Hello,

We sell pool equipment from a catalogue to owners, hotels and pool dealers, and we want our own robotic pool cleaner: a corded machine that drives over the floor, climbs the walls, and sucks up and filters dirt as it goes. We expect to sell 5,000 a year. It is a mid-priced product, so cost matters, but dealers must be able to repair it.

It plugs into our existing poolside unit, which gives 29 V DC and 200 W. The 15 m floating cable has three cores, and its plug fits an M32 x 1.5 bulkhead socket. The machine must steer itself, travel at 15 m/min or more, and pass at least 250 L/min through a clean filter. The filter should hold 2 litres of leaves and sand and stop grit down to 0.1 mm. Owners must be able to empty it without tools.

It lives in chlorinated or salted water up to 35 °C, down to 2.5 m deep, and lies in the sun between runs. The electrics must meet IP68.

One person lifts it out, often by one side and still full of water, and people will haul it up by the cable whatever we tell them. Allow 250 N for either. Dry, it should weigh no more than 14 kg. To fit our caddy and carton it must stay within 550 mm long, 550 mm wide and 320 mm high.

Children will be near it. No opening at the water outlet may be wider than 10 mm, and removing the outlet's guard must take a tool.

Please keep it in our colours, blue with black.

Regards,
Product manager, pool equipment

## Design

**1. What the brief asks of the structure**

- Lifting: 12.5 kg dry is 123 N, so a 250 N lift leaves 127 N, or 13 L of water not yet drained. One handle, or the cable's eye, takes all 250 N. I put 100 N of the water on the bottom lid.
- Wall: buoyancy tips the machine off a wall with an estimated 0.8 N m. The water jet acts midway between axles 350 mm apart, so holding on takes 0.8 / 0.175 = 4.6 N.
- Depth: 2.5 m of water is 0.25 bar on anything that holds air.

**2. Two motors drive four rollers**

Four foam rollers scrub and carry the machine. One track on each side links a front and a rear roller to one gearmotor, and the machine steers by running its sides differently. A motor for each roller would need four sealed shafts instead of two. It would also add 2 x 0.74 kg, which takes 12.5 kg to the 14 kg limit.

- Speed: 83 rpm x 30/48 teeth = 52 rpm. On a 102 mm roller that is 16.7 m/min.
- Thrust: 1.8 N m x 48/30 / 0.051 m = 56 N a side. Standing dry on a 15° beach entry takes 123 x sin 15° = 32 N in all. The rest is for jams.
- Track: a bought T5 polyurethane belt with aramid cords, 21 mm wide and 980 mm long. The 3.6 N m peak on the 23.9 mm pulley radius makes a pull difference of 151 N, half on each run. I set 80 N of tension, so the slack run stays just tight.
- Tension: guide wheels on eccentrics with 3 mm of throw take up the belt. Grooves in their collars take a hook spanner.

**3. The jet presses it to the wall**

The pump stands upright in the middle and blows out of the top, so its reaction presses all four rollers equally. At 250 L/min through the 60 mm bore the jet gives 1000 x 0.00417² / 0.00283 = 6.1 N, against the 4.6 N needed. The three-vane impeller is 58 mm across and advances 57 mm a turn. At 2,800 rpm that is at most 380 L/min without slip.

Weight in water matters as much. The handles, the motor box and foam floats in the roller cores hold air; arms and covers flood. The roller floats lie low, so they lighten the machine and tip it far less than floats higher up would.

**4. A bag in two lobes around the motor box**

The chassis is the filter chamber, open below. The motor box stands in its middle, with a lobe of the bag in front and one behind. A flat bag under the box would hold 2 L at 33 mm deep, but with only about 0.1 m² of felt. The lobes give 0.21 m², so the bag clogs later.

- Water enters through two 196 x 22 mm openings in the bottom lid. Hinged flaps fall shut when the pump stops and keep the dirt in.
- The shut lid pinches the bag's hem against the chassis. Two quarter-turn latches in finger wells hold it, so emptying takes no tools.
- A sponge strip between chassis and shell closes the suction side. Felt rings on the chassis cover the 0.5 mm gaps round the drive shafts, which would let grit past the bag.

**5. One dry box for motors and board**

Both gearmotors, the pump motor and the board share one box, with a 3 mm O-ring squeezed by a fifth.

- Each shaft leaves through two lip seals. On the drives, seals and motor nose share one reamed 22 mm bore, which centres the shaft in them.
- A separate drive shaft slips over the motor shaft with 0.2 mm of play and is turned by a cross pin. The play lets it line up with its bush in the side plate.
- The pump hangs from an aluminium cap that leads its heat to the water.
- Power: 4.1 A for the pump and 0.9 A for each drive at 24 V is 142 W, within 200 W.
- Leads: the socket's lead runs to a sealed plug on the box, through a fork that keeps it off the impeller. Shell and socket come off without opening the box. The gearmotor leads have a loop, so the lid lifts before they are unplugged.

**6. Axles, handles and the cable's eye**

- Axles: 10 mm stainless bar, held in both side plates and a centre bracket. Without the bracket, 125 N at mid-length would bend an axle by about 1.6 mm.
- Handles: two halves cemented into a sealed float. The grip is a 35 mm tube with 3 mm walls; 250 N at mid-span gives 250 x 266 / 4 / 2225 = 7.5 MPa. Each leg is bolted through a steel strap inside the shell.
- Eye: the crown of the strain-relief loop is a short beam, fixed at both ends. At 250 N it sees 250 x 16.4 / 8 / 12 = 43 MPa. It is filled from the crown, so no knit line crosses it.

**7. Materials and processes at 5,000 a year**

- Moulded ASA for shell, handles, covers, arms, trim and grille, because they lie in the sun.
- Moulded PBT-GF30 for chassis, side plates, motor box and eye. It does not swell, so seals stay aligned and the track keeps its tension.
- Moulded acetal for wheels and bushes, which run wet on steel, and for drive pulleys and latches. PVC for roller cores and caps, which are cemented together.
- ABS for bottom lid and pump duct, PP for the motor guard, PA6-GF30 for impeller and centre brackets.
- 316 stainless outside the box: turned axles, shafts and eccentrics, stamped straps, bent bag wires. The motor mounts stay dry and are galvanised.
- Die-cut felt: 50 micron, sewn, for the bag; 2 mm thick, glued on, for the rings round the drive shafts.
- Bought: motors, tracks, seals, connectors, inserts and screws.

Moulded walls are mostly about 3 mm, with draft except on short lands and edges. Slides are kept for side holes and undercuts.

**8. Assembly**

1. Fit pump, inlet and board to the box lid. Fit gearmotors, seals and pins to the tub. Plug the leads, close the box and test it with air.
2. Add impeller and duct.
3. Screw centre brackets and box to the chassis, then add drive shafts, their felt rings, motor guard and shell seal.
4. Build the shell with trim, eye, socket and handles. Plug its lead to the box, screw it down, twist in the grille and lock it with two screws.
5. Slide the axles in and the rollers onto them.
6. On each side fit pulley, slack track, side plate and guide wheels. Set the tension, then fit arms and cover.
7. Draw the bag over its wires and the lid's lip, put the lid on, then screw in its latches.

For service, a side cover comes off to set the track's tension. To change the track, the arms and the side plate come off too. The guide bolts are reached through holes in the arms.

**9. Check against the brief**

The model below does not yet have two changes that this list calls for: less mass or more foam for wall climbing, and the closing of the gaps that still let grit past. Both must be made before its release.

- Size: met, about 452 long, 478 wide and 286 high, within 550 x 550 x 320.
- Mass: met, 12.5 kg of the 14 allowed.
- Speed: 16.7 m/min at rated motor speed, against 15, but not yet shown on the long cable. The motors get at most 83% of the voltage that arrives, 24 V only from a full 29 V, so the cable's voltage drop must be worked out.
- Flow of 250 L/min: to be tested, with the outlet's vanes and the pump duct's fins in place.
- Wall climbing: missed at 12.5 kg, and the weakest point. An estimated 10.8 L of displacement suits a machine of about 11.2 kg, which then weighs 4 N in water. At the full 12.5 kg it would weigh 17 N, more than friction under this jet can hold. So 12.5 - 11.2 = 1.3 kg must come off with no loss of displacement, or closed-cell foam that lifts as much must go in low down; room for it has to be found. Either change also tips the machine more: even at axle height, 51 mm from the wall, 1.3 kg of lift adds 12.8 x 0.051 = 0.65 N m. If the 0.8 N m does not yet include this, holding on takes 1.45 / 0.175 = 8.3 N, more than the jet's 6.1 N, so the tipping must be worked out again before either is chosen. The first machine must then be weighed, and mass or float corrected. A well-loaded bag may cut the jet to about 5 N, hardly above 4.6 N. Carrying 4 N of weight then takes a friction coefficient of 4 / 5 = 0.8, which must be tested on wet tiles.
- Debris: met, 2.9 L in the lobes, about 2.1 L of it above the open flaps.
- Grit of 0.1 mm: missed in part. The 50 micron felt stops it, but small gaps round the suction side, about 1 mm at the handles' air vents, let some unfiltered water past. The vents must still let air out, so each needs a small flap that is sucked shut in use; its shape and seat have to be worked out. Any other gaps must be sealed or covered with felt, as those at the drive shafts are, and the result tested.
- Emptying without tools: met.
- Lifting and hauling at 250 N: grip and eye hold by calculation, at 7.5 of about 45 MPa for ASA and 43 of about 120 MPa for PBT-GF30. With all the load on one leg, the strap sees 250 x 65 / 4 / 33 = 123 MPa, of about 205 for 316. The bolt's preload may add to that, so its tightening torque has to be worked out. Joints and screws are to be tested, as are the bottom lid and its latches under their 100 N.
- IP68 at 2.5 m: to be tested. The lip seals will wear and need replacing.
- Water at 35 °C: to be tested. The pump's driver chip may reach about 120 °C.
- Chlorine, salt and sun: materials chosen for them; to be tested.
- Supply and plug: the plug is met, with a three-pole M32 x 1.5 socket; the supply is not yet shown. All three motors at their current limits would draw about 230 W, so the controller holds the pump to 4.1 A while either drive draws more than 0.9 A. The motors then draw at most (6 + 2 x 0.9) x 24 = 187 W. That leaves 13 W for the board and the loss in the 15 m cable, whose core size must be asked of the buyer. If they take more, the current limits of both pump and drives must come down, since the pump at 4.1 A and both drives at their 1.8 A peak already draw 185 W.
- Outlet: met. Two screws hold the grille, and no gap in it is wider than 9.8 mm. The short vanes between its spokes stand as high as the spokes, at some cost in flow; 12 mm further down they would leave gaps up to 14 mm wide at the top. With the bottom lid off, a hand can reach up towards the impeller, so the cable must be unplugged first. Someone will forget, so fins moulded between the legs of the screwed-on pump duct keep fingers out. They leave gaps of at most 9 mm, where the legs alone would leave 39 mm. The water keeps about 36 of 41 cm² there, still more than the 28 cm² of the bore.
- Steering itself: to be tested. The two separate drives and the tilt sensor allow it, but the control software decides how well it covers a pool.
- Repair by dealers: met, since screws hold most of the machine. The cemented handles and roller cores are replaced whole.
- Colours: met.
- Cost: not costed. The many moulds weigh on 5,000 a year, so parts, moulds and assembly must be priced before release.
- A 28 mm strip between left and right rollers is not scrubbed in one pass, so the control software must overlap the passes.

design.py (build123d, millimetres) builds the pieces and their assembly, and ends with product, the parts list, where each made piece names the folder of its shop programs. Its other words: bodies: what moves as one, the first standing still; joins: how the copies of a body hold; joints: a tree, each at 0 in the pose drawn; after: joints that move first; holds_by: the pair that keeps a setting, or hand, or load; lifted: off the floor for this move; stops: copies that meet at the end of a range; couples: gears, screws, belts and cables; rolls: how it runs on the floor; cables: drawn only; order: each copy with the way it comes from, and how far; show: about six seconds of the product at work; comes_out: pulls right out; along: threaded on before the wire is fixed; yearly: how many are made in a year; spec: the ratings, loads, sizes and flows of such a product; drives: what moves each axis. Part 1 of 3:

FILE: design.py
"""Corded, wall-climbing robotic pool cleaner: two tracks, four foam rollers, one pump."""
import math
from functools import cache

from build123d import *

# x runs along the rollers, the front is at -y. Side pieces are built for the right side and turned for the left.

WALL, DRAFT, LEAST_DRAFT, GAP = 3, 1, 0.6, 0.3
LAND = 7.5  # the part of a moulded bore that has no draft
UP, DOWN, OUT, IN = (0, 0, 1), (0, 0, -1), (1, 0, 0), (-1, 0, 0)
SIGNS = (1, -1)
PILOT = {2.2: 1.7, 2.9: 2.3, 3.5: 2.8, 4.2: 3.3}  # holes for thread-forming screws
CLEAR = {2.2: 2.5, 2.9: 3.3, 3.5: 4, 4: 4.5, 4.2: 4.7, 5: 5.5, 6: 6.6}

# Shell
ARCH_Z, ARCH_R, ARCH_CROWN = 10, 200, 3
SEAM_X, SEAM_LEAN = 171, 3.7  # where the side covers begin, at the top of the arch
HEM_Y, HEM_Z, HEM_BLEND = 151, 133, 3
HUMP_R, HUMP_CROWN, HUMP_HALF, HUMP_BLEND, FOOT_BLEND = 218, 4.5, 135, 3, 4
HUMP_LEVELS = (176, 236)
HUMP_FOOT = [(213, 0), (204, 36), (176, 64), (135, 86), (92, 97), (47, 104), (0, 107)]
HUMP_HEAD = [(125, 0), (118, 21), (100, 41), (80, 58), (57, 74), (31, 81), (0, 83)]
MOUND_Z, MOUND_R, MOUND_FOOT_R, MOUND_FOOT_Z, MOUND_BLENDS = 235, 44, 64, 222, (4, 8)
TAB_ANGLES, TAB_WIDTH, TAB_END = (-35, 35), 28, 180  # tongues under the covers
SHELL_POST, SHELL_POST_Z = (150, 76), 168

# Handles
HANDLE_TILT, HANDLE_FOOT = 30, (133, 132.5, 197.5)  # centre of the seam round a leg
HANDLE_R, HANDLE_RISE, HANDLE_BEND, STUB_BLEND = 31, 66, 46, 2
GRIP_R, GRIP_HALF, GRIP_CONE = 17.5, 52, 10
STUB_BORE_R, SPIGOT_R, SPIGOT_DEEP = 28.8, 26.4, 32
STUB_SEAT, BARREL_NUT_AT, STRAP = -33.5, -26, (65, 19, 4)  # along the leg, from its seam
STRAP_OUTLINE = [(STRAP[0] / 2, 7), (12, STRAP[1] / 2)]  # a quarter of it
BARREL_NUT_D, BARREL_NUT_LONG, BULKHEAD_AT = 10, 20, -13
SHOULDER_RISE, STUB_VENT, SPIGOT_VENT = 0.3, (6, 0.8), (6, -17.5, 4)  # the vents let the air out from under a bulkhead
LAP_WIDE, LAP_HIGH, CEMENT = 1.4, 2.4, 0.05  # the step joint of the two halves
SEAM_GROOVE = 0.3

# Trim, outlet, eye and socket
TRIM_WALL, TRIM_LIFT, TRIM_OUTLINE = 1.4, 1, [(89, 61), (98, 72), (82, 94), (60, 112)]
TRIM_POST, TRIM_POST_Z, POST_D, CUP_FLOOR = (42, 71), 211, 6.4, 2.2
BORE_R, OUTLET_R, OUTLET_TOP, COLLAR_R, COLLAR_HIGH = 30, 32.5, 260, 41.5, 4
SPOKES, SPOKE_DEEP, OUTLET_HUB_R = 12, 12, 6.5
BAYONET_R, BAYONET_WIDE, BAYONET_TURN, GRILLE_ANGLE = 38, 3, 22.5, 30  # with its screws out, the grille twists off
BAYONET_LEG, BAYONET_TOE, DETENT_AT, DETENT_HIGH = (-10.5, -6.5), 7, 5.5, 0.45  # along the collar
GRILLE_SCREW_ANGLE, GRILLE_SEAT = 143, 2
VANE_R = 21  # short vanes between the spokes leave no gap wider than 10 mm
EYE_X, EYE_Z, EYE_SIZE, EYE_THICK, EYE_PITCH = -68, 232, 32, 3.5, 23
LOOP_HALF, LOOP_HIGH, LOOP_BAR, LOOP_WIDE, LOOP_TAPER, LOOP_BLEND = 12, 19.5, 3.8, 4.8, 3, 1.5
SOCKET_SEAT, SOCKET_TILT, SOCKET_LONG, SOCKET_THREAD = (-120, 0, 212), 34, 39, 32
RECESS_X, RECESS_R, RECESS_LEDGE = -122, 29, 226

# Side covers and arms
FACE_X, FACE_Z, FACE_R = 228, 66, 382
COVER_OUTLINE = [(170, 172), (112, 76), (76, 47)]  # the end and the bottom, cut out of the arch
COVER_LOW_Z, COVER_EDGE_R = 116, 2.5
RIM_SCREW_R, RIM_SCREW_ANGLES = 192, (-47, -23.6, 0, 23.6, 47)
FIELD_SCREW, VENT, VENT_D = (58.5, 140), (78, 155), 11
MIDDLE_SCREW_Z, MIDDLE_SEAT_X = (96, 62), 222
COVER_SEAT_X, WELL_D, CROWN_VENT = 181, 7.4, (14, 2.4)
FAN_RIBS = [((0, 195), (0, 116)), ((56, 188), (36, 115)), ((100, 167), (74, 120))]
FAN_R, FAN_HIGH = 6, 1.6
PLATE_X, ARM_X, PLATE_Z = 203, 207, (53, 109)
ARM_ROOT, ARM_TIP = (72, 82, 29), (172, 48, 21.5)  # y, z, radius
ARM_HIGH, ARM_SLOPE, ARM_EDGE_R = 31.5, 3.8, 16.5
ARM_SCREWS, ARM_SEAT_X, ARM_HOLE_D = [(70, 75), (117, 62), (170, 44)], 219, 13
ARM_VENTS, ARM_VENT_D = [(76, 103), (172, 34)], 5  # in the side plate: each arm floods and drains through them

# Rollers and tracks
AXLE_Y, AXLE_Z = 175, 51
AXLE_D, AXLE_HALF, AXLE_CHAMFER, AXLE_SOCKET_X = 10, 203.5, 0.8, 191
RUNNING_D = 10.25  # acetal on the axles and the drive shafts
FOAM_R, FOAM_X = 51, (14, 170)
FOAM_BORE_R = 37.5  # as cut, before it is stretched on its core
CAP_X, CORE_X, CORE_R, CORE_WALL = 7, (10, 171), 40, 3.4
ROLLER_FLOAT_X, ROLLER_FLOAT_BORE = (21, 157.5), 24
WHEEL_SCREW_R, WHEEL_R, FLANGE_R, DISH_R, FLANGE_X = 19, 42, 39.5, 27, (197, 202)
TRACK_X, TRACK_WIDE = 175.5, 21
PITCH, TOOTH_HIGH, PITCH_LINE = 5, 1.2, 0.45  # T5 teeth inside the track
TRACK_BACK, LUG_HIGH = 1.8, 4.4  # above the pitch line; one lug to two teeth
WHEEL_TEETH, PULLEY_TEETH, TRACK_TEETH = 48, 30, 196
DRIVE_Z, GUIDE, GUIDE_R, PEG_D = 96, (55, 91.3), 12, 16
THROW, THROW_ANGLE, COLLAR_X, COLLAR_D = 3, -22, 199, 20  # two eccentrics let out or take up 5 mm of track, and are set to 80 N
HOOK_GROOVES, HOOK_ANGLE, HOOK_GROOVE = 4, 45, (4, 3, 3.2, 1.5)  # wide, deep, long, corner; for a DIN 1810 hook spanner 16-20
PLATE_POST, PLATE_SEAT_X, PLATE_BOSS_D, PLATE_SOCKET = (92, 62), 175, 10, 2
BUSH_D, BUSH_LONG, BUSH_LIP = 14, 9, 1.5
BRACKET_HALF, BRACKET_NOSE_R, BRACKET_SKIRT, BRACKET_BASE, BRACKET_SCREW_Z = 4, 23, 38, 34, (54, 79)
BRACKET_FOOT = (1.7, 2.5)  # thick at its edges and in its middle: the sleeves turn clear of it

# Chassis
CHASSIS_X, EAVES_X, CHASSIS_WALL = 167, 169.6, 4.2  # half width up to the waist, and under the shell
CHASSIS_LEVELS = [(20, 118, 25), (88, 118, 25), (132, 147.6, 6), (215, 147.6, 6)]  # z, half length, corner radius
(FLOOR_Z, WAIST_Y, FLOOR_CORNER), WAIST_Z = CHASSIS_LEVELS[0], CHASSIS_LEVELS[1][0]
SKIRT, SKIRT_Z = 5, (33.5, 37)  # stands out round the bag's hem
SHELL_SEAL, SHELL_SEAL_SQUEEZE = (3, 3), 0.9
SHAFT_FELT = (32, 2)  # outside and thickness
BOX_POST, BOX_POST_Z, BOX_SPIGOT, TOWER, TOWER_TOP = (150, 42), 145, (7.5, 1.5), 18, 4.2
DRAIN, DRAIN_D, DRAIN_PEG = (54, 52), 18, (8, 68)
DRAIN_FLAP, DRAIN_STEM = (28, 37, 5, 1.5), 4  # wide, high, corner, thick
KEEPER_WINDOW, KEEPER_POST, KEEPER_Z = (-8, 19), 6, 9

# Motor box
BOX_WALL, BOX_HALF, BOX_CORNER, BOX_Z = 3.8, (127.5, 51), 12, (61.2, 150)
BOX_FLANGE, BOX_FLANGE_THICK = (143, 65), 4.4
BOX_FLOOR = BOX_Z[0] + BOX_WALL
SEAL_CORD, SEAL_HALF, SEAL_CORNER, GROOVE = 3, (128.5, 52), 13, (3.9, 2.4)
BOX_SCREWS = [(sx * x, sy * y) for x, y in ((40, 59.5), (115, 59.5), (137, 25)) for sx in SIGNS for sy in SIGNS]
DECK_Z, DOME_X, DOME_HALF, DOME_Z = 154, (-52, 124), 47.5, 172
GEAR_FACE_X, GEAR_D, GEAR_LONG, GEAR_PILOT, GEAR_PCD = 116, 42, 82, 22, 35
GEAR_SHAFT_D, GEAR_SHAFT_END, DRIVE_PIN, DRIVE_PIN_X = 10, 160, (4, 18), 147.5
DRIVE_SEAL, DRIVE_SEAL_X, SEAL_MOUTH_X, SEAL_LEAD_IN = (10, 22, 7), 128, 143.2, 0.8  # in a 22 H8 bore to ISO 6194
MOUNT_THICK, MOUNT_WIDE, MOUNT_TOP, MOUNT_FOOT, MOUNT_BORE, MOUNT_SCREW = 2, 78, 119, 24, 22.5, (102, 31)
SHAFT_X, COUPLER_D, COUPLER_PLAY, SHAFT_D, SHAFT_FLAT = (144, 171, 197.2, 207), 20, 0.2, 17, 5.5
PUMP_FACE_Z, PUMP_D, PUMP_LONG, PUMP_PILOT, PUMP_PCD = 160, 64, 84, 25, 54
PUMP_SHAFT_D, PUMP_SHAFT_TOP, PUMP_FLAT, PUMP_SEAL = 8, 210, 3.3, (8, 19, 7)
CAP_D, CAP_THICK, CAP_NECK_D, CAP_HIGH, CAP_PCD = 84, 8, 30, 26, 74
CAP_RING, CAP_GROOVE_R, CAP_GROOVE = (36, 2), 17.65, (2.7, 1.55)
CAP_BORE, CAP_RECESS, CAP_SEAL_FLOOR, PUMP_SCREW_SUNK = 12, 2.5, 11.5, 4.4
IMPELLER_Z, IMPELLER_HIGH, IMPELLER_R, HUB_R = 197, 17, 29, 8.4
BLADES, BLADE_SWEEP, BLADE_RISE, BLADE_THICK = 3, 80, 12.6, 2.6
DUCT_Z, DUCT_FOOT_R = (195, 234.5), 50  # the gap over its top lets the air out of the shell
DUCT_FINS = ((-18, 0.3), (0, 11.5), (18, 0.3))  # angle and foot of the fins between two legs; the middle one ends above a boss of the box lid
GLAND_AT, GLAND_THREAD, GLAND_WASHER, GLAND_RECESS = (-78, -26), 16, (19, 1.2), (20.4, 1)  # the box inlet has a gland's thread
INLET_THREAD, INLET_NECK, BOOT, FORK_X = 14, (6, 14), (32, 19), -122  # the lead leaves its plug so far out and so high
BOARD_AT, BOARD_SIZE, BOARD_THICK, BOARD_CORNER = (78, 0, 148), (84, 82), 1.6, 3
BOARD_HOLES, BOARD_HOLE_D = [(x, s * 35) for x in (35, -32) for s in SIGNS], 3.2
SUPPLY_PLUG, MOTOR_PLUGS = (-16, 33), [(16, -33), (16, 33), (-16, -33)]  # on the board: right drive, left drive, pump
PLUG_PITCH, HEADER_HIGH, PLUG_HIGH, LEAD_D, MOTOR_LEAD_D = 3, 9.9, 17.4, 7, 5
DRYER_AT, DRYER_SIZE = (-10, 39.6), (50, 12, 36)
GUARD_Z, GUARD_HALF, GUARD_WALL, GUARD_BEND, GUARD_POST = (50.5, 133), (138, 59), 2.5, 14, (60, 28)
MESH_PITCH, MESH_HOLE = 16, 11

# Bottom lid and bag
LID_Z, LIP_HALF, LIP_TOP, LIP_WALL = 17, (165.6, 116.6), 31, 2.5
LATCH_X, LATCH_REACH, LATCH_WIDE, LATCH_THICK, LATCH_OPEN = 130, 42.5, 14, 3.5, 90
LATCH_WELL, WING, PIVOT_D, PIVOT_Z = (27, 10), (24, 3), 8, 22.4  # radius and depth; half length and thickness
LATCH_RING, LATCH_RING_GAP = (PIVOT_D, 2), 1.6  # an O-ring, squeezed a fifth, keeps each latch where it is turned
INTAKE_HALF, INTAKE_Y = 98, (69, 91)
HINGE_Y, HINGE_Z, FLAP_THICK, FLAP_REACH, FLAP_TAIL, FLAP_OPEN, FLAP_STOP_X = 96, 38, 2.4, 30.5, 11.5, 60, (30, 92)
KNUCKLE_X, LUG_X, HINGE_PIN = (102, 112), (112.5, 118.5), (3, 16)
WIRE_D, WIRE_HALF, WIRE_Y, WIRE_TOP, WIRE_BEND, WIRE_SOCKET_Z = 4, 126, 87, 157, 20, 38
WIRE_FOOT, WIRE_SPRING = FLOOR_Z + 1, 3  # the legs are bent 3 degrees further than they stand, and grip their sockets
BAG_THICK, BAG_HALF, BAG_Y, BAG_SADDLE, BAG_BENDS = 1, 138, (66.5, 110.5), 46.5, (19, 12)
BAG_FOOT, BAG_TOP = LIP_TOP + BAG_THICK, WIRE_TOP + WIRE_D / 2 + BAG_THICK
HEM_PINCH, HEM_COLLAR_Z, HEM_CORD = 0.15, 42, 2


def tan(degrees):
    return math.tan(math.radians(degrees))


def polar(radius, degrees):
    return radius * math.cos(math.radians(degrees)), radius * math.sin(math.radians(degrees))


def corners(x, y):
    return [(sx * x, sy * y) for sx in SIGNS for sy in SIGNS]


def side(x, y=0, z=0):
    """The plane across x whose own z points out of the right side."""
    return Plane((x, y, z), x_dir=(0, 1, 0), z_dir=OUT)


def peg(origin, way, d, length, draft=0):
    """A round boss or hole, d across at its origin, that narrows along way by its draft."""
    plane = Plane(origin, z_dir=way)
    if draft:
        return Solid.make_cone(d / 2, d / 2 - length * tan(draft), length, plane)
    return Solid.make_cylinder(d / 2, length, plane)


def pilot(origin, way, screw, depth):
    """The cored hole for a thread-forming screw, at its size halfway down."""
    return peg(origin, way, PILOT[screw] + depth * tan(LEAST_DRAFT), depth, LEAST_DRAFT)


def seat(origin, way, d, depth):
    """A cored seat: a flared mouth, then a parallel land at the bottom."""
    flare = depth - LAND
    return Plane(origin, z_dir=way).location * turned([(0, 0), (d / 2 + 0.3, 0), (d / 2, flare), (d / 2, depth), (0, depth)])


def slab(x, y, z):
    """A block between two limits on each axis."""
    return Solid.make_box(max(x) - min(x), max(y) - min(y), max(z) - min(z), Plane((min(x), min(y), min(z))))


def outline(points, plane=Plane.XY):
    return Wire.make_polygon([plane.from_local_coords(p) for p in points])


def turned(profile):
    """A (radius, z) profile revolved about z."""
    return Solid.revolve(Face(outline(profile, Plane.XZ)), 360, Axis.Z)


def prism(points, plane, length):
    return Solid.extrude(Face(outline(points, plane)), plane.z_dir * length)


def rounded(z, half_x, half_y, radius, x=0, y=0):
    wire = outline([(x - half_x, y - half_y), (x + half_x, y - half_y), (x + half_x, y + half_y), (x - half_x, y + half_y)], Plane.XY.offset(z))
    return wire.fillet_2d(radius, wire.vertices()) if radius else wire


def drafted(z0, z1, half_x, half_y, radius=0, draft=DRAFT, x=0, y=0):
    """A block with round corners, of these half sizes at z0, that narrows toward z1 by its draft."""
    less = abs(z1 - z0) * tan(draft)
    return Solid.make_loft([rounded(z0, half_x, half_y, radius, x, y), rounded(z1, half_x - less, half_y - less, radius and radius - less, x, y)], True)


def spun(shape, count, start=0):
    return [shape.rotate(Axis.Z, start + 360 * k / count) for k in range(count)]


# ---------------------------------------------------------------- shell, handles and what sits on top

def barrel(radius, crown, half):
    """The upper half of a barrel about the arch's axis: radius at x = half, and crown more in the middle."""
    end = 260
    low = radius + crown - crown * (end / half) ** 2
    points = [(-end, 0, ARCH_Z), (-end, low, ARCH_Z), (0, radius + crown, ARCH_Z), (end, low, ARCH_Z), (end, 0, ARCH_Z)]
    edges = [Edge.make_line(*points[:2]), Edge.make_three_point_arc(*points[1:4]), Edge.make_line(*points[3:]), Edge.make_line(points[4], points[0])]
    return Solid.revolve(Face(Wire(edges)), 180, Axis((0, 0, ARCH_Z), OUT))


@cache
def arch_form(grow):
    return barrel(ARCH_R + grow, ARCH_CROWN, SEAM_X)


@cache
def hump_block(grow):
    """The oval hump: a leaning flank under a crowned top."""
    def all_round(quarter):
        half = quarter + [(-x, y) for x, y in quarter[-2::-1]]
        return [Vector(p) for p in half + [(x, -y) for x, y in half[-2:0:-1]]]

    foot, head = all_round(HUMP_FOOT), all_round(HUMP_HEAD)
    rise, wires = HUMP_LEVELS[1] - HUMP_LEVELS[0], []
    for ring, z in zip((foot, head), HUMP_LEVELS):
        points = []
        for k, point in enumerate(ring):
            normal = (ring[(k + 1) % len(ring)] - ring[k - 1]).cross(Vector(UP)).normalized()
            points.append(point + normal * grow * math.hypot(1, (foot[k] - head[k]).dot(normal) / rise) + Vector(0, 0, z))
        wires.append(Wire([Edge.make_spline(points, periodic=True, parameters=list(range(len(points) + 1)))]))
    return (Solid.make_loft(wires, True) & barrel(HUMP_R + grow, HUMP_CROWN, HUMP_HALF)).solid()


def crest(shape):
    """The long edges of the hump's top."""
    return [edge for edge in shape.faces().sort_by(lambda face: face.center(CenterOf.MASS).Z)[-1].edges() if edge.length > 100]


@cache
def hump_form(grow):
    return hump_block(grow).fillet(HUMP_BLEND + grow, crest(hump_block(grow)))


SOCKET = Plane(SOCKET_SEAT, x_dir=(0, 1, 0), z_dir=(-tan(SOCKET_TILT), 0, 1))
HANDLE_WAY = Vector(0, tan(HANDLE_TILT), 1).normalized()
LEGS = [Plane((sx * HANDLE_FOOT[0], sy * HANDLE_FOOT[1], HANDLE_FOOT[2]), x_dir=OUT, z_dir=(0, sy * HANDLE_WAY.Y, HANDLE_WAY.Z)) for sy in SIGNS for sx in SIGNS]
EYE_SCREWS = [(EYE_X + x, y) for x, y in corners(EYE_PITCH / 2, EYE_PITCH / 2)]
CUPS = [(*p, TRIM_POST_Z) for p in corners(*TRIM_POST)]
GRILLE = Pos(0, 0, MOUND_Z) * Rot(0, 0, GRILLE_ANGLE)
GRILLE_SCREWS = [polar(BAYONET_R, GRILLE_SCREW_ANGLE + turn) for turn in (0, 180)]


@cache
def shell_form(grow):
    """The shell's skin, moved outward by grow: arch, hump, the socket's recess and the outlet's mound. Only the outside is blended."""
    with BuildPart() as form:
        add(arch_form(grow))
        add(hump_block(grow))
        if not grow:
            fillet(edges(Select.NEW), FOOT_BLEND)
        recess = peg((RECESS_X, 0, 185), UP, 2 * (RECESS_R - grow) - 2, 60, -4)
        add(recess - recess.split(SOCKET.offset(grow), Keep.BOTTOM).split(Plane.XY.offset(RECESS_LEDGE + grow), Keep.BOTTOM), mode=Mode.SUBTRACT)
        if not grow:
            fillet(edges(Select.NEW) + crest(form.part), HUMP_BLEND)
        mound = turned([(0, MOUND_FOOT_Z - 10), (MOUND_FOOT_R + grow / 3 - 4, MOUND_FOOT_Z - 10), (MOUND_FOOT_R + grow / 3, MOUND_FOOT_Z + grow), (MOUND_R + grow / 3, MOUND_Z + grow), (0, MOUND_Z + grow)])
        add(mound)
        if not grow:
            fillet(edges(Select.NEW), MOUND_BLENDS[1])
            fillet(faces().sort_by(Axis.Z)[-1].edges(), MOUND_BLENDS[0])
    return form.part


def beyond_seam(gap):
    """All that lies outside the leaning seam between shell and right cover."""
    top = ARCH_Z + ARCH_R
    return prism([(SEAM_X + gap + (top - z) * tan(SEAM_LEAN), z) for z in (0, 280)] + [(300, 280), (300, 0)], Plane.XZ.offset(-200), 400)


def hem_form(grow):
    """The room between the shell's turned-down front and rear edges."""
    half = HEM_Y + grow
    return prism([(-half - tan(DRAFT) * HEM_Z, 0), (half + tan(DRAFT) * HEM_Z, 0), (half - tan(DRAFT) * HEM_Z, 2 * HEM_Z), (tan(DRAFT) * HEM_Z - half, 2 * HEM_Z)], side(-250), 500)


def stub_halves(leg):
    """The upright blocks, uphill and downhill of a stub's middle, within which the mould's halves form its bore."""
    middle = leg.offset(STUB_SEAT / 2 + 1).origin
    half, (x, y, z) = SPIGOT_R + GAP, middle
    uphill, downhill = drafted(z - 40, z + 45, half + 0.6, 60, 0, LEAST_DRAFT, x, y), drafted(z + 45, z - 40, half + 0.8, 60, 0, LEAST_DRAFT, x, y)
    return uphill & slab((-200, 200), (0, y), (0, 300)), downhill & slab((-200, 200), (y, 2 * y), (0, 300))


def stub():
    """Its mouth is a shallow cone on which the handle's shoulder seats."""
    seat = [(r, SHOULDER_RISE * (r - SPIGOT_R) / (HANDLE_R - SPIGOT_R)) for r in (STUB_BORE_R, HANDLE_R - SEAM_GROOVE)]
    return turned([(0, 0), (STUB_BORE_R, 0), *seat, (HANDLE_R, 0), (HANDLE_R + 37 * tan(1.5), -37), (0, -37)])


def stub_vent(leg):
    """A notch in the highest point of a stub's mouth."""
    uphill = math.copysign(1, leg.y_dir.Z)
    return leg.location * slab((-STUB_VENT[0] / 2, STUB_VENT[0] / 2), (uphill * (STUB_BORE_R - 1), uphill * (HANDLE_R + 1)), (-STUB_VENT[1], 1))


def detent(grow):
    """The ridge on a bayonet toe, as (y, z) under the collar."""
    return [(DETENT_AT + s * (1.05 + grow) + t, z) for s, t, z in ((-1, 0, -WALL), (-1, 0.55, DETENT_HIGH + grow - WALL), (1, -0.55, DETENT_HIGH + grow - WALL), (1, 0, -WALL))]


def bayonet_slot():
    """The shell's slot for one leg of the grille, and the notch for its detent; z = 0 is the mound's top."""
    inner, outer = [BAYONET_R + s * (BAYONET_WIDE / 2 + GAP) for s in (-1, 1)]
    back = math.degrees(math.asin(BAYONET_LEG[0] / inner)) - BAYONET_TURN - 1
    arc = Solid.revolve(Face(outline([(inner, 1), (outer, 1), (outer, -WALL - 1), (inner, -WALL - 1)], Plane.XZ)), back, Axis.Z)
    return [arc & slab((0, 50), (-50, BAYONET_LEG[1] + 0.05), (-10, 10)), prism(detent(0.1), side(inner - 1), outer - inner + 1.5)]


def make_top_shell():
    room = shell_form(-WALL) & hem_form(-WALL)
    with BuildPart() as shell:
        add(shell_form(0))
        add(hem_form(0), mode=Mode.INTERSECT)
        fillet([edge for edge in edges(Select.NEW) if edge.center().Z > HEM_Z and abs(edge.center().X) < SEAM_X], HEM_BLEND)
        # Four stubs that take the handles, and the eye plate's pad
        add([leg.location * stub() for leg in LEGS])
        fillet(edges(Select.NEW), STUB_BLEND)
        split(bisect_by=Plane.XY.offset(HEM_Z))
        add(spun(beyond_seam(0), 2), mode=Mode.SUBTRACT)
        add(drafted(EYE_Z - 5, EYE_Z, EYE_SIZE / 2 + 3.5, EYE_SIZE / 2 + 3.5, 5, 15, x=EYE_X))
        add(room, mode=Mode.SUBTRACT)
        # Four ribs under each stub for its strap, and its bore
        ribs = [(leg, leg.from_local_coords((*p, STUB_SEAT))) for leg in LEGS for p in corners(STRAP[0] / 2 - 4.5, 5)]
        add([(drafted(p.Z + 8, p.Z - 4, 4.5, 1.05, 0, LEAST_DRAFT, p.X, p.Y) & leg.location * slab((-50, 50), (-20, 20), (STUB_SEAT, STUB_SEAT + 3.9))) for leg, p in ribs])
        add([peg(leg.origin, -leg.z_dir, 2 * STUB_BORE_R, 42) & half for leg in LEGS for half in stub_halves(leg)] + [stub_vent(leg) for leg in LEGS], mode=Mode.SUBTRACT)
        # Tongues under the side covers
        tongue = peg((EAVES_X + GAP, 0, ARCH_Z), OUT, 2 * (ARCH_R - 2), TAB_END - EAVES_X - GAP) - peg((0, 0, ARCH_Z), OUT, 2 * (ARCH_R - 6), 200)
        tongue -= beyond_seam(0) - peg((0, 0, ARCH_Z), OUT, 2 * (ARCH_R - 3.6), 200)
        tongues = [tongue & drafted(250, HEM_Z, 250, TAB_WIDTH / 2, y=polar(ARCH_R, angle)[1]) for angle in TAB_ANGLES]
        add([copy for piece in tongues for copy in spun(piece, 2)])
        # Posts for the chassis, bosses for the eye and the grille, and cups for the trim's posts
        posts = [peg((*p, SHELL_POST_Z), UP, 9, 40, -LEAST_DRAFT) for p in corners(*SHELL_POST)]
        posts += [peg((*p, EYE_Z - 11), UP, 5, 13, -DRAFT) for p in EYE_SCREWS] + [peg((*p, MOUND_Z - 11), UP, 5, 13, -DRAFT) for p in GRILLE_SCREWS]
        posts += [peg((x, y, z - CUP_FLOOR), UP, POST_D + 4, 20, -DRAFT) for x, y, z in CUPS]
        add([post & shell_form(-WALL / 2) for post in posts])
        holes = [pilot((*p, SHELL_POST_Z), UP, 4.2, 24) for p in corners(*SHELL_POST)]
        holes += [pilot((*p, EYE_Z), DOWN, 2.2, 9) for p in EYE_SCREWS] + [pilot((*p, MOUND_Z), DOWN, 2.2, 9) for p in GRILLE_SCREWS]
        holes += [peg(p, UP, POST_D + GAP, 20, -DRAFT) + peg(p, DOWN, CLEAR[2.9], 5) for p in CUPS]
        # Openings for the grille's bayonet, the pump duct and the cable socket
        holes += [GRILLE * copy for cut in bayonet_slot() for copy in spun(cut, 4)]
        holes += [peg((0, 0, MOUND_Z + 1), DOWN, 2 * (BORE_R + WALL) + 1, 14, -LEAST_DRAFT), peg(SOCKET.offset(1).origin, -SOCKET.z_dir, SOCKET_THREAD + 0.5, 6)]
        add(holes, mode=Mode.SUBTRACT)
    return shell.part


def handle_tube(grow):
    """A whole handle: x along the grip, y up the legs from their seam, z across."""
    big, small, leg_x = HANDLE_R + grow, GRIP_R + grow, HANDLE_FOOT[0]
    elbow = Vector(leg_x - HANDLE_BEND, HANDLE_RISE - HANDLE_BEND)
    cone = [GRIP_HALF - grow / 2, GRIP_HALF + GRIP_CONE - grow / 2]
    with BuildPart() as tube:
        with BuildSketch():
            with BuildLine():
                bar = [(elbow.X, 0), (elbow.X, big), (cone[1], big), (cone[0], small)]
                Polyline([(x, HANDLE_RISE + r) for x, r in bar + [(-x, r) for x, r in bar[::-1]]], close=True)
            profile = make_face()
            fillet([v for v in profile.vertices() if abs(v.X) < elbow.X - 1], 3)
        revolve(axis=Axis((0, HANDLE_RISE, 0), OUT))
        bend = Solid.revolve(Face(Wire.make_circle(big, Plane((leg_x, elbow.Y, 0), x_dir=OUT, z_dir=(0, 1, 0)))), 90, Axis(elbow, UP))
        step, spigot = SHOULDER_RISE - grow, SPIGOT_R + grow
        leg = Solid.revolve(Face(outline([(leg_x + r, y) for r, y in [(0, elbow.Y), (big, elbow.Y), (big, step), (spigot, -grow), (spigot - 0.4, grow - SPIGOT_DEEP), (0, grow - SPIGOT_DEEP - 1.5)]])), 360, Axis((leg_x, 0, 0), (0, 1, 0)))
        add([bend, leg, bend.mirror(Plane.YZ), leg.mirror(Plane.YZ)])
    return tube.part


def handle_layer(grow, start, z0, z1):
    """The handle's outline in its joint, moved outward by grow, from start up the legs, and carried from z0 to z1."""
    face = handle_tube(grow).split(Plane.XY).faces().sort_by(Axis.Z)[0]
    return Solid.extrude(Pos(0, 0, z0) * face, (0, 0, z1 - z0)) & slab((-200, 200), (start, 200), (-10, 10))


def make_handle_half():
    """Two of these, cemented face to face, are one sealed float handle."""
    legs = [s * HANDLE_FOOT[0] for s in SIGNS]
    with BuildPart() as half:
        add(handle_tube(0))
        add(handle_tube(-WALL), mode=Mode.SUBTRACT)
        split(bisect_by=Plane.XY)
        # A bulkhead that seals each leg, and a boss for its barrel nut with a pad for the strap
        inside = [drafted(0, HANDLE_R, HANDLE_R + 2, WALL / 2, 0, -LEAST_DRAFT, x, BULKHEAD_AT) for x in legs]
        inside += [peg((x, BARREL_NUT_AT, 0), UP, BARREL_NUT_D + 4.6, HANDLE_R, -LEAST_DRAFT) for x in legs]
        inside += [drafted(HANDLE_R, 0, 5, 2, 0, LEAST_DRAFT, x, STUB_SEAT + 2 - (HANDLE_R - STRAP[1] / 2) * tan(LEAST_DRAFT)) for x in legs]
        mid_wall = handle_tube(-WALL / 2)
        add([piece & mid_wall for piece in inside])
        # All round the air chamber, a lip on the right enters the other half's rebate on the left
        face = BULKHEAD_AT + WALL / 2
        lip = handle_layer(LAP_WIDE - WALL, face - LAP_WIDE, -LAP_HIGH, 0) - handle_layer(-WALL, face, -LAP_HIGH, 0)
        add(lip & slab((CEMENT, 200), (-200, 200), (-10, 10)))
        add(handle_layer(LAP_WIDE + CEMENT - WALL, face - LAP_WIDE - CEMENT, 0, LAP_HIGH + CEMENT) & slab((-200, 0), (-200, 200), (-10, 10)), mode=Mode.SUBTRACT)
        # The groove along the seam
        add(slab((-200, 200), (1, 200), (0, SEAM_GROOVE)) - handle_layer(-SEAM_GROOVE, 0, 0, SEAM_GROOVE), mode=Mode.SUBTRACT)
        # A rib on each spigot that centres it in the stub
        add([drafted(SPIGOT_R - 2, STUB_BORE_R - 0.25, 1.2, 7, 0, 3, x, -9) for x in legs])
        add([peg((x, BARREL_NUT_AT, 0), UP, BARREL_NUT_D + 0.3, BARREL_NUT_LONG / 2 + 0.1, LEAST_DRAFT) for x in legs], mode=Mode.SUBTRACT)
        add([peg((x, BARREL_NUT_AT, 0), UP, BARREL_NUT_D - 2, SPIGOT_R - WALL - 1, DRAFT) for x in legs], mode=Mode.SUBTRACT)
        add([peg((x, BARREL_NUT_AT + 9, 0), (0, -1, 0), CLEAR[6], 24) for x in legs], mode=Mode.SUBTRACT)
        add([peg((x + SPIGOT_VENT[0], SPIGOT_VENT[1], SPIGOT_R - 6), UP, SPIGOT_VENT[2], 7, -DRAFT) for x in legs], mode=Mode.SUBTRACT)
    return half.part


def strap_outline():
    half = STRAP_OUTLINE + [(-x, y) for x, y in STRAP_OUTLINE[::-1]]
    return half + [(-x, -y) for x, y in half]


def make_handle_strap():
    """It lies across a stub's bore, inside the shell, and is widest at its bolt."""
    with BuildPart() as strap:
        with BuildSketch():
            Polygon(*strap_outline(), align=None)
            fillet(vertices(), STRAP[2])
            Circle(CLEAR[6] / 2, mode=Mode.SUBTRACT)
        extrude(amount=STRAP[2])
    return strap.part


def make_trim_panel():
    """Built for the rear."""
    with BuildPart() as trim:
        with BuildSketch(Plane.XY.offset(HUMP_LEVELS[0])):
            Polygon(*TRIM_OUTLINE, *[(-x, y) for x, y in TRIM_OUTLINE[::-1]], align=None)
            fillet(vertices(), 3)
        extrude(amount=HUMP_LEVELS[1] - HUMP_LEVELS[0])
        add(hump_form(TRIM_WALL + 0.05), mode=Mode.INTERSECT)
        add([hump_form(0.05), arch_form(TRIM_LIFT)], mode=Mode.SUBTRACT)
        # Two screw posts
        places = [(s * TRIM_POST[0], TRIM_POST[1], TRIM_POST_Z) for s in SIGNS]
        add([peg(p, UP, POST_D, 15, -DRAFT) & hump_form(TRIM_WALL / 2) for p in places])
        add([pilot(p, UP, 2.9, 8.2) for p in places], mode=Mode.SUBTRACT)
    return trim.part


def make_outlet_grille():
    """Its collar lies on z = 0."""
    top = OUTLET_TOP - MOUND_Z
    with BuildPart() as grille:
        with BuildSketch(Plane.XZ):
            with BuildLine():
                Polyline((BORE_R + 0.3, 0), (COLLAR_R, 0), (COLLAR_R - 0.2, COLLAR_HIGH - 1.2), (COLLAR_R - 1.2, COLLAR_HIGH - 0.6), (OUTLET_R + 3, COLLAR_HIGH - 0.4), (OUTLET_R + 2.6, COLLAR_HIGH + 0.8),
                         (OUTLET_R + 0.2, COLLAR_HIGH + 1.2), (OUTLET_R - 0.1, top - 0.4), (OUTLET_R - 0.5, top), (BORE_R + 0.3, top), (BORE_R + 0.1, top - SPOKE_DEEP), close=True)
            make_face()
        revolve(axis=Axis.Z)
        # Hub and spokes
        add(turned([(3.4, top - SPOKE_DEEP), (OUTLET_HUB_R + 0.2, top - SPOKE_DEEP), (OUTLET_HUB_R, top), (3.6, top)]))
        add(spun(drafted(top - SPOKE_DEEP, top - 0.3, 13, 0.95, 0, DRAFT, x=BORE_R - 12), SPOKES))
        vane = (BORE_R + 1 - VANE_R) / 2
        add(spun(drafted(top - SPOKE_DEEP, top - 0.3, vane, 0.9, 0, DRAFT, x=VANE_R + vane), SPOKES, 180 / SPOKES))
        # Ribs on the collar's edge
        add(spun(drafted(0, COLLAR_HIGH - 0.2, 1.6, 0.9, 0, 3, x=COLLAR_R - 0.9), SPOKES))
        # Four bayonet legs, each with a springy toe and a detent
        back, front = BAYONET_LEG
        hook = [(back, 0), (front, 0), (front, -WALL), *detent(0), (BAYONET_TOE, -WALL), (BAYONET_TOE - 0.1, -WALL - 1.6), (front, -WALL - 2.7), (back + 0.2, -WALL - 2.7)]
        half = BAYONET_WIDE / 2
        band = turned([(BAYONET_R - half, 0), (BAYONET_R + half, 0), (BAYONET_R + half - 0.07, -6), (BAYONET_R - half + 0.07, -6)])
        add(spun(prism(hook, side(BORE_R), COLLAR_R - BORE_R) & band, 4))
        # Two sunk screws lock it, so that it takes a tool to reach the impeller
        screw = polar(BAYONET_R, GRILLE_SCREW_ANGLE - GRILLE_ANGLE)
        add(spun(peg((*screw, 0), UP, CLEAR[2.2], 3) + peg((*screw, GRILLE_SEAT), UP, 4.5, 3), 2), mode=Mode.SUBTRACT)
    return grille.part


LOOP_FOOT = EYE_THICK - 0.3


def eye_window():
    """The opening of the strain-relief loop; it widens from x = 0."""
    def section(x):
        more = abs(x) * tan(2)
        half, low, top = LOOP_HALF - LOOP_BAR + more, LOOP_FOOT - more, LOOP_HIGH - LOOP_BAR + more
        wire = outline([(-half, low), (half, low), (half, top), (-half, top)], side(x))
        wire = wire.fillet_2d(4 + more, wire.vertices().group_by(Axis.Z)[-1])
        return wire.fillet_2d(LOOP_BLEND + more, wire.vertices().group_by(Axis.Z)[0])

    return Solid.make_loft([section(x) for x in (-LOOP_HALF, 0, LOOP_HALF)], True)


def loop_profile(half, taper, corner):
    """The loop from one side: it widens downward, and is blended into the plate."""
    foot = half + (LOOP_HIGH - LOOP_FOOT) * tan(taper)
    points = [(foot + LOOP_BLEND + 0.5, 0), (foot + LOOP_BLEND + 0.5, LOOP_FOOT), (foot, LOOP_FOOT), (half, LOOP_HIGH)]
    with BuildSketch() as profile:
        Polygon(*points, *[(-x, y) for x, y in points[::-1]], align=None)
        fillet(vertices().group_by(Axis.Y)[-1], corner)
        fillet(vertices().sort_by_distance((0, LOOP_FOOT))[:2], LOOP_BLEND)
    return profile.sketch


def make_eye_plate():
    with BuildPart() as eye:
        for plane, profile, mode in ((Plane.YZ, loop_profile(LOOP_HALF, DRAFT, 7), Mode.ADD), (Plane.XZ, loop_profile(LOOP_WIDE / 2, LOOP_TAPER, 0.8), Mode.INTERSECT)):
            with BuildSketch(plane):
                add(profile)
            extrude(amount=EYE_SIZE / 2, both=True, mode=mode)
        add(eye_window(), mode=Mode.SUBTRACT)
        add(drafted(0, EYE_THICK + 1, EYE_SIZE / 2, EYE_SIZE / 2, 3, 3) & prism([(-20, 0), (20, 0), (20, EYE_THICK - 0.4), (0, EYE_THICK), (-20, EYE_THICK - 0.4)], Plane.XZ.offset(-20), 40))
        places = corners(EYE_PITCH / 2, EYE_PITCH / 2)
        add([peg((*p, 0), UP, CLEAR[2.2], 2) for p in places], mode=Mode.SUBTRACT)
        add([peg((*p, 1.6), UP, 4.5, 3) for p in places], mode=Mode.SUBTRACT)
    return eye.part


# ---------------------------------------------------------------- side covers, arms and side plates

RIM_SCREWS = [(polar(RIM_SCREW_R, a)[1], ARCH_Z + polar(RIM_SCREW_R, a)[0]) for a in RIM_SCREW_ANGLES]
COVER_SCREWS = RIM_SCREWS + [(s * FIELD_SCREW[0], FIELD_SCREW[1]) for s in SIGNS]
PLATE_POSTS, GUIDE_BOLTS = [[(s * y, z) for s in SIGNS] for y, z in (PLATE_POST, GUIDE)]
FACE_AXIS = Vector(FACE_X - FACE_R, 0, FACE_Z)


def arm_outline(x, grow, hand=1):
    """A tapered slot from the arm's root to its tip."""
    (root, r0), (tip, r1) = [(Vector(x, hand * y, z), r + grow) for y, z, r in (ARM_ROOT, ARM_TIP)]
    way = (tip - root).normalized()
    lean = (r0 - r1) / (tip - root).length
    a, b = [way * lean + way.cross(Vector(OUT)) * s * math.sqrt(1 - lean * lean) for s in SIGNS]
    return Wire([Edge.make_three_point_arc(root + a * r0, root - way * r0, root + b * r0), Edge.make_line(root + b * r0, tip + b * r1),
                 Edge.make_three_point_arc(tip + b * r1, tip + way * r1, tip + a * r1), Edge.make_line(tip + a * r1, root + a * r0)])


@cache
def arm_form(grow, back=0):
    """The rounded bumper, moved outward by grow and carried on inward by back."""
    way = Vector(0, ARM_TIP[0] - ARM_ROOT[0], ARM_TIP[1] - ARM_ROOT[1]).normalized()
    crown = Plane((ARM_X + ARM_HIGH + grow, *ARM_ROOT[:2]), z_dir=Vector(OUT) + way * tan(ARM_SLOPE))
    form = Solid.extrude_taper(Face(arm_outline(ARM_X - back, grow + back * tan(2))), (40 + back, 0, 0), 2).split(crown, Keep.BOTTOM)
    return form.fillet(ARM_EDGE_R + grow, form.faces().sort_by(Axis.X)[-1].edges())


def make_arm_rear():
    """The right rear and the left front arm."""
    with BuildPart() as arm:
        add(arm_form(0))
        add(arm_form(-WALL, 1), mode=Mode.SUBTRACT)
        # Three screw wells, and a tube through which the guide wheel's screw is reached
        wells = [peg((ARM_SEAT_X, *p), OUT, WELL_D + 4.2, 25, -DRAFT) for p in ARM_SCREWS] + [peg((ARM_X, *GUIDE), OUT, ARM_HOLE_D + 3.6, 35, -DRAFT)]
        add([well & arm_form(-WALL / 2, 1) for well in wells])
        add([peg((ARM_SEAT_X + 2.5, *p), OUT, WELL_D, 25, -LEAST_DRAFT) for p in ARM_SCREWS], mode=Mode.SUBTRACT)
        add([peg((ARM_SEAT_X, *p), OUT, CLEAR[3.5], 3) for p in ARM_SCREWS], mode=Mode.SUBTRACT)
        add(peg((ARM_X, *GUIDE), OUT, ARM_HOLE_D - 0.8, 35, -DRAFT), mode=Mode.SUBTRACT)
    return arm.part


def make_arm_front():
    """The right front and the left rear arm."""
    with BuildPart() as arm:
        add(make_arm_rear().mirror(Plane.XZ))
    return arm.part


@cache
def cover_form(grow):
    """The cover's skin, moved outward by grow: the arch's rim, the slanted ends and the curved face."""
    start, length = SEAM_X - 10, 75
    ends = outline(COVER_OUTLINE[::-1] + [(170, 260), (-170, 260)] + [(-y, z) for y, z in COVER_OUTLINE], side(start))
    ends = ends.offset_2d(grow + 1, Kind.INTERSECTION)
    form = peg((start, 0, ARCH_Z), OUT, 2 * (ARCH_R + grow + 0.2), length, 1.2) & Solid.extrude_taper(Face(ends), (length, 0, 0), DRAFT)
    form = (form & Solid.make_cylinder(FACE_R + grow, 400, Plane(FACE_AXIS - Vector(0, 200, 0), x_dir=IN, z_dir=(0, 1, 0)))).solid()
    if COVER_EDGE_R + grow <= 0:
        return form
    return form.fillet(COVER_EDGE_R + grow, [edge for edge in form.edges() if edge.center().X > start + 1])


def fan_rib(a, b):
    """A lens-shaped rib on the cover's face, highest midway between two points."""
    def above(t):
        y, z = [p + (q - p) * t for p, q in zip(a, b)]
        normal = Vector(math.sqrt(FACE_R ** 2 - (z - FACE_Z) ** 2), 0, z - FACE_Z) / FACE_R
        return FACE_AXIS + Vector(0, y, 0) + normal * (FACE_R - FAN_R + FAN_HIGH * 4 * t * (1 - t))

    path = Edge.make_three_point_arc(above(-0.05), above(0.5), above(1.05))
    return Solid.sweep(Face(Wire.make_circle(FAN_R, Plane(path @ 0, x_dir=(path @ 0.5 - path.arc_center).cross(path % 0).cross(path % 0), z_dir=path % 0))), Wire([path]))


def track_room():
    """What the cover leaves free for the track, the side plate and the arms."""
    return [prism([(SEAM_X, 0), (ARM_X + GAP, 0), (ARM_X + GAP, COVER_LOW_Z), (SEAM_X, COVER_LOW_Z + 1.5)], Plane.XZ.offset(-200), 400), arm_form(GAP, 6), arm_form(GAP, 6).mirror(Plane.XZ)]


def crown_vent():
    """A slot in the side of the highest screw well, through which the air leaves the cover."""
    long, wide = CROWN_VENT
    return side(COVER_SEAT_X, WELL_D / 2 + 1.2, ARCH_Z + RIM_SCREW_R).location * drafted(0, long, 1.7, wide / 2, 0, DRAFT)


def make_side_cover():
    with BuildPart() as cover:
        add(cover_form(0))
        add([fan_rib(a, b) for a, b in FAN_RIBS] + [fan_rib((-a[0], a[1]), (-b[0], b[1])) for a, b in FAN_RIBS[1:]])
        add(cover_form(-WALL), mode=Mode.SUBTRACT)
        add(beyond_seam(GAP), mode=Mode.INTERSECT)
        add(track_room(), mode=Mode.SUBTRACT)
        # Deep screw wells to the chassis, two shallow ones to the side plate, and two vents
        wells = [peg((COVER_SEAT_X, *p), OUT, WELL_D + 3.6, 50, -LEAST_DRAFT) for p in COVER_SCREWS]
        wells += [peg((COVER_SEAT_X, y + math.copysign(2.6, y), z - 1.4), OUT, 10.5, 50, -LEAST_DRAFT) for y, z in (RIM_SCREWS[0], RIM_SCREWS[-1])]  # the end wells join the corners
        wells += [peg((MIDDLE_SEAT_X, 0, z), OUT, 10.5, 8, -DRAFT) for z in MIDDLE_SCREW_Z]
        wells += [peg((FACE_X - 19, s * VENT[0], VENT[1]), OUT, VENT_D + 3.4, 15, -DRAFT) for s in SIGNS]
        add([well & cover_form(-WALL / 2) for well in wells])
        add([peg((COVER_SEAT_X + 2.5, *p), OUT, WELL_D, 50, -LEAST_DRAFT) for p in COVER_SCREWS] + [crown_vent()], mode=Mode.SUBTRACT)
        add([peg((COVER_SEAT_X, *p), OUT, CLEAR[3.5], 3) for p in COVER_SCREWS], mode=Mode.SUBTRACT)
        add([peg((MIDDLE_SEAT_X + 2, 0, z), OUT, 6.4, 8, -DRAFT) for z in MIDDLE_SCREW_Z], mode=Mode.SUBTRACT)
        add([peg((MIDDLE_SEAT_X, 0, z), OUT, CLEAR[2.9], 3) for z in MIDDLE_SCREW_Z], mode=Mode.SUBTRACT)
        add([peg((FACE_X - 19, s * VENT[0], VENT[1]), OUT, VENT_D - 0.4, 20, -DRAFT) for s in SIGNS], mode=Mode.SUBTRACT)
    return cover.part

def make_side_plate():
    """The beam behind the arms: it carries both axles, the eccentrics' bolts and the end of the drive shaft."""
    middle = (PLATE_X + ARM_X) / 2
    with BuildPart() as plate:
        with BuildSketch(side(middle)):
            for hand in SIGNS:
                add(side(middle).to_local_coords(Face(arm_outline(middle, 0, hand))))
            with Locations((0, PLATE_Z[0])):
                Rectangle(2 * ARM_ROOT[0], PLATE_Z[1] - PLATE_Z[0], align=(Align.CENTER, Align.MIN))
            with Locations(GUIDE_BOLTS):
                Circle(CLEAR[5] / 2, mode=Mode.SUBTRACT)
            with Locations([(s * y, z) for y, z in ARM_VENTS for s in SIGNS]):
                Circle(ARM_VENT_D / 2, mode=Mode.SUBTRACT)
        extrude(amount=middle - PLATE_X, both=True)
        # Hollow posts, whose sockets are located by the chassis' bosses
        add([peg((PLATE_X, *p), IN, PEG_D, PLATE_X - PLATE_SEAT_X + PLATE_SOCKET, LEAST_DRAFT) for p in PLATE_POSTS])
        add([peg((PLATE_SEAT_X, *p), IN, PLATE_BOSS_D + 0.1, PLATE_SOCKET, -5) for p in PLATE_POSTS], mode=Mode.SUBTRACT)
        add([peg((ARM_X, *p), IN, 10.2, ARM_X - PLATE_SEAT_X - WALL, LEAST_DRAFT) for p in PLATE_POSTS], mode=Mode.SUBTRACT)
        add([peg((PLATE_SEAT_X, *p), OUT, CLEAR[4.2], 4) for p in PLATE_POSTS], mode=Mode.SUBTRACT)
        # Sockets for the axles
        axles = [(s * AXLE_Y, AXLE_Z) for s in SIGNS]
        add([peg((PLATE_X, *p), IN, 17.4, PLATE_X - AXLE_SOCKET_X, DRAFT) for p in axles])
        add([seat((AXLE_SOCKET_X, *p), OUT, AXLE_D + 0.15, AXLE_HALF + 0.2 - AXLE_SOCKET_X) for p in axles], mode=Mode.SUBTRACT)
        # Seat of the drive shaft's bush
        mouth = SHAFT_X[2] + GAP + BUSH_LIP
        add([peg((PLATE_X, 0, DRIVE_Z), IN, BUSH_D + 6, PLATE_X - mouth, DRAFT), peg((ARM_X, 0, DRIVE_Z), OUT, BUSH_D + 5, 3, DRAFT)])
        add(seat((mouth, 0, DRIVE_Z), OUT, BUSH_D, SHAFT_X[3] + 0.5 - mouth), mode=Mode.SUBTRACT)
        # Screw bosses for the arms and the cover
        arms = [(s * y, z) for y, z in ARM_SCREWS for s in SIGNS]
        add([peg((ARM_X, *p), OUT, 8, ARM_SEAT_X - ARM_X, DRAFT) for p in arms])
        add([pilot((ARM_SEAT_X, *p), IN, 3.5, 13) for p in arms], mode=Mode.SUBTRACT)
        add([peg((MIDDLE_SEAT_X, 0, z), IN, 6.4, 12.5 if z == DRIVE_Z else 15.5, -DRAFT) for z in MIDDLE_SCREW_Z])
        add([pilot((MIDDLE_SEAT_X, 0, z), IN, 2.9, 12.5 if z == DRIVE_Z else 16) for z in MIDDLE_SCREW_Z], mode=Mode.SUBTRACT)
    return plate.part


# ---------------------------------------------------------------- chassis

def chassis_form(less, draft=0):
    """The chassis' outside, less a wall that thins away from the waist by its draft."""
    wires = []
    for z, half, radius in CHASSIS_LEVELS:
        wall = less - abs(z - WAIST_Z) * tan(draft)
        wires.append(rounded(z, (EAVES_X if z > WAIST_Z else CHASSIS_X) - wall, half - wall, radius - wall))
    return Solid.make_loft(wires, True)


TOWERS = [(*p, BOX_POST_Z) for p in corners(*BOX_POST)] + [(*p, SHELL_POST_Z) for p in corners(*SHELL_POST)]


def tower_room(x, y, top, grow=0):
    return drafted(WAIST_Z - 1, top - TOWER_TOP + grow, TOWER / 2 - WALL + grow, TOWER / 2 - WALL + grow, 2, LEAST_DRAFT, x, y)


def tower_vent(x, y, top):
    """A notch that lets the air out of a tower."""
    return drafted(top - TOWER_TOP - 2, top + 1, 1.5, 3, 0, -DRAFT, x, y + TOWER / 2 - 1.3)


def hem_room():
    """The pocket in the skirt; its roof pinches the bag's hem on the lid's lip."""
    out = SKIRT - WALL + 0.2
    return drafted(KEEPER_Z - 5, BAG_FOOT - HEM_PINCH, CHASSIS_X + out, WAIST_Y + out, FLOOR_CORNER + out, LEAST_DRAFT)


def keeper():
    """A stirrup under the skirt, whose window takes a latch's tongue."""
    with BuildPart() as stirrup:
        with BuildSketch(side(CHASSIS_X)):
            with Locations((sum(KEEPER_WINDOW) / 2, KEEPER_Z)):
                Rectangle(KEEPER_WINDOW[1] - KEEPER_WINDOW[0] + 2 * KEEPER_POST, FLOOR_Z - KEEPER_Z, align=(Align.CENTER, Align.MIN))
            fillet(vertices().group_by(Axis.Y)[0], 4)
            with Locations((sum(KEEPER_WINDOW) / 2, LID_Z - LATCH_THICK)):
                RectangleRounded(KEEPER_WINDOW[1] - KEEPER_WINDOW[0], LATCH_THICK + 1, 0.8, align=(Align.CENTER, Align.MIN), mode=Mode.SUBTRACT)
        extrude(amount=SKIRT)
    return stirrup.part


def make_chassis():
    """The filter chamber, open below; its rim follows the shell, and carries the seal that closes the pump's suction side."""
    with BuildPart() as chassis:
        add(chassis_form(0))
        add(arch_form(SHELL_SEAL_SQUEEZE - SHELL_SEAL[1] - WALL), mode=Mode.INTERSECT)
        # The skirt with the latches' keepers, and bosses for the cover, the side plate and the eccentrics
        add(Solid.make_loft([rounded(z, CHASSIS_X + out, WAIST_Y + out, FLOOR_CORNER + out) for z, out in ((FLOOR_Z, SKIRT), (SKIRT_Z[0], SKIRT), (SKIRT_Z[1], -0.2))], True))
        outside = [keeper()] + [peg((COVER_SEAT_X, *p), IN, 7, COVER_SEAT_X - EAVES_X + 1, -LEAST_DRAFT) for p in COVER_SCREWS]
        outside += [peg((PLATE_SEAT_X, *p), IN, d, 9, -DRAFT) for places, d in ((PLATE_POSTS, PLATE_BOSS_D), (GUIDE_BOLTS, 13)) for p in places]
        add([copy for piece in outside for copy in spun(piece, 2)])
        add([chassis_form(CHASSIS_WALL, LEAST_DRAFT), hem_room()], mode=Mode.SUBTRACT)
        # Hollow towers under the motor box and the shell; the box's spigots are located in theirs
        add([drafted(WAIST_Z, z, TOWER / 2, TOWER / 2, 4, LEAST_DRAFT, x, y) for x, y, z in TOWERS])
        add([drafted(WAIST_Z, z - 1, 6, 2.1, 0, LEAST_DRAFT, x + math.copysign(TOWER / 2 + 3.5, x), y) & chassis_form(1) for x, y, z in TOWERS])
        add([tower_room(*p) for p in TOWERS] + [tower_vent(*p) for p in TOWERS] + [peg(p, DOWN, CLEAR[4.2], 5) for p in TOWERS], mode=Mode.SUBTRACT)
        add([peg((*p, BOX_POST_Z - BOX_SPIGOT[1]), UP, BOX_SPIGOT[0] + 0.1, BOX_SPIGOT[1], -5) for p in corners(*BOX_POST)], mode=Mode.SUBTRACT)
        holes = [pilot((COVER_SEAT_X, *p), IN, 3.5, 12) for p in COVER_SCREWS]
        holes += [pilot((PLATE_SEAT_X, *p), IN, 4.2, 13) for p in PLATE_POSTS]
        holes += [seat((PLATE_SEAT_X, *p), IN, 6, 8.1) for p in GUIDE_BOLTS]
        holes += [peg((CHASSIS_X + 1, s * DRAIN[0], DRAIN[1]), IN, DRAIN_D + 0.3, 7, 1.5) for s in SIGNS]
        holes += [peg((CHASSIS_X + 1, s * DRAIN[0] + t * DRAIN_PEG[0], DRAIN_PEG[1]), IN, DRAIN_STEM + 0.2, 7, DRAFT) for s in SIGNS for t in SIGNS]
        holes += [peg((EAVES_X, 0, DRIVE_Z), IN, COUPLER_D + 1, 8, LEAST_DRAFT)]
        holes += [peg((0, WAIST_Y + 1, z), (0, -1, 0), CLEAR[3.5], 7) for z in BRACKET_SCREW_Z]
        add([copy for hole in holes for copy in spun(hole, 2)], mode=Mode.SUBTRACT)
    return chassis.part


def blade_outline(x, less):
    """The centre bracket's side, moved inward by less: from the chassis' wall and the slope above its waist to a round nose about the axle."""
    lean = math.degrees(math.atan2(CHASSIS_LEVELS[2][1] - WAIST_Y, CHASSIS_LEVELS[2][0] - WAIST_Z))
    wall = WAIST_Y + GAP + less
    low, waist = Vector(x, wall, 42 + less), Vector(x, wall, WAIST_Z - less * tan(lean / 2))
    top = waist + Vector(0, *polar(BRACKET_SKIRT - 1.4 * less, 90 - lean))
    nose = [Vector(x, AXLE_Y, AXLE_Z) + Vector(0, *polar(BRACKET_NOSE_R - less, a)) for a in (-107, -30, 39)]
    return Wire([Edge.make_three_point_arc(*nose), *Wire.make_polygon([nose[2], top, waist, low, nose[0]], close=False).edges()])


def make_centre_bracket():
    """Built for the rear; it holds the middle of an axle."""
    with BuildPart() as bracket:
        half = Solid.make_loft([blade_outline(0, 0), blade_outline(BRACKET_HALF, 0.1)], True)
        half -= Solid.make_loft([blade_outline(1.5, WALL), blade_outline(BRACKET_HALF, WALL - 0.1)], True)
        half += peg((0, AXLE_Y, AXLE_Z), OUT, 17, CAP_X - BUSH_LIP - GAP, DRAFT)
        add([half, half.mirror(Plane.YZ)])
        # The foot on the chassis and its screw bosses
        edge_y, middle_y = [WAIST_Y + thick for thick in BRACKET_FOOT]
        ridge = prism([(-40, WAIST_Y), (40, WAIST_Y), (40, edge_y), (0, middle_y), (-40, edge_y)], Plane.XY.offset(30), 70)
        with BuildSketch(Plane.XZ.offset(-WAIST_Y), mode=Mode.PRIVATE) as foot:
            with Locations((0, 64)):
                Rectangle(2 * BRACKET_BASE, 46)
            fillet(vertices(), 10)
        add(Solid.extrude(foot.sketch.face(), (0, 4, 0)) & ridge)
        add([peg((0, WAIST_Y + 1, z), (0, 1, 0), 8.6, 12, 1) for z in BRACKET_SCREW_Z])
        add([pilot((0, WAIST_Y, z), (0, 1, 0), 3.5, 11) for z in BRACKET_SCREW_Z], mode=Mode.SUBTRACT)
        add([peg((0, AXLE_Y, AXLE_Z), way, AXLE_D + 0.15, CAP_X, -DRAFT) for way in (OUT, IN)], mode=Mode.SUBTRACT)
    return bracket.part


def make_shaft_felt():
    """A ring on the chassis that covers the gap round a drive shaft. Built in place for the right one."""
    outside, thick = SHAFT_FELT
    with BuildPart() as felt:
        add(peg((CHASSIS_X - 2, 0, DRIVE_Z), OUT, outside, 10))
        add(chassis_form(-thick), mode=Mode.INTERSECT)
        add([chassis_form(0), peg((CHASSIS_X - 2, 0, DRIVE_Z), OUT, COUPLER_D, 10)], mode=Mode.SUBTRACT)
    return felt.part


def make_drain_flap():
    """Sucked shut in use; it lets the water out when the robot is lifted."""
    with BuildPart() as flap:
        with BuildSketch():
            with Locations((0, 3.5)):
                RectangleRounded(*DRAIN_FLAP[:3])
        extrude(amount=DRAIN_FLAP[3])
        # Two barbed stems, pulled through the chassis' wall
        r = DRAIN_STEM / 2
        stem = turned([(0, 0), (r, 0), (r - 0.05, -4), (r + 0.6, -4), (r + 0.55, -4.5), (r - 0.8, -7), (0, -7)])
        add([Pos(s * DRAIN_PEG[0], DRAIN_PEG[1] - DRAIN[1]) * stem for s in SIGNS])
    return flap.part


# ---------------------------------------------------------------- tracks and rollers

def pitch_radius(teeth):
    return teeth * PITCH / (2 * math.pi)


# Centre and pitch radius of what the track passes, counter-clockwise from the drive pulley; it bends backward round the guides.
GUIDE_Y, GUIDE_Z = [bolt + throw for bolt, throw in zip(GUIDE, polar(THROW, THROW_ANGLE))]
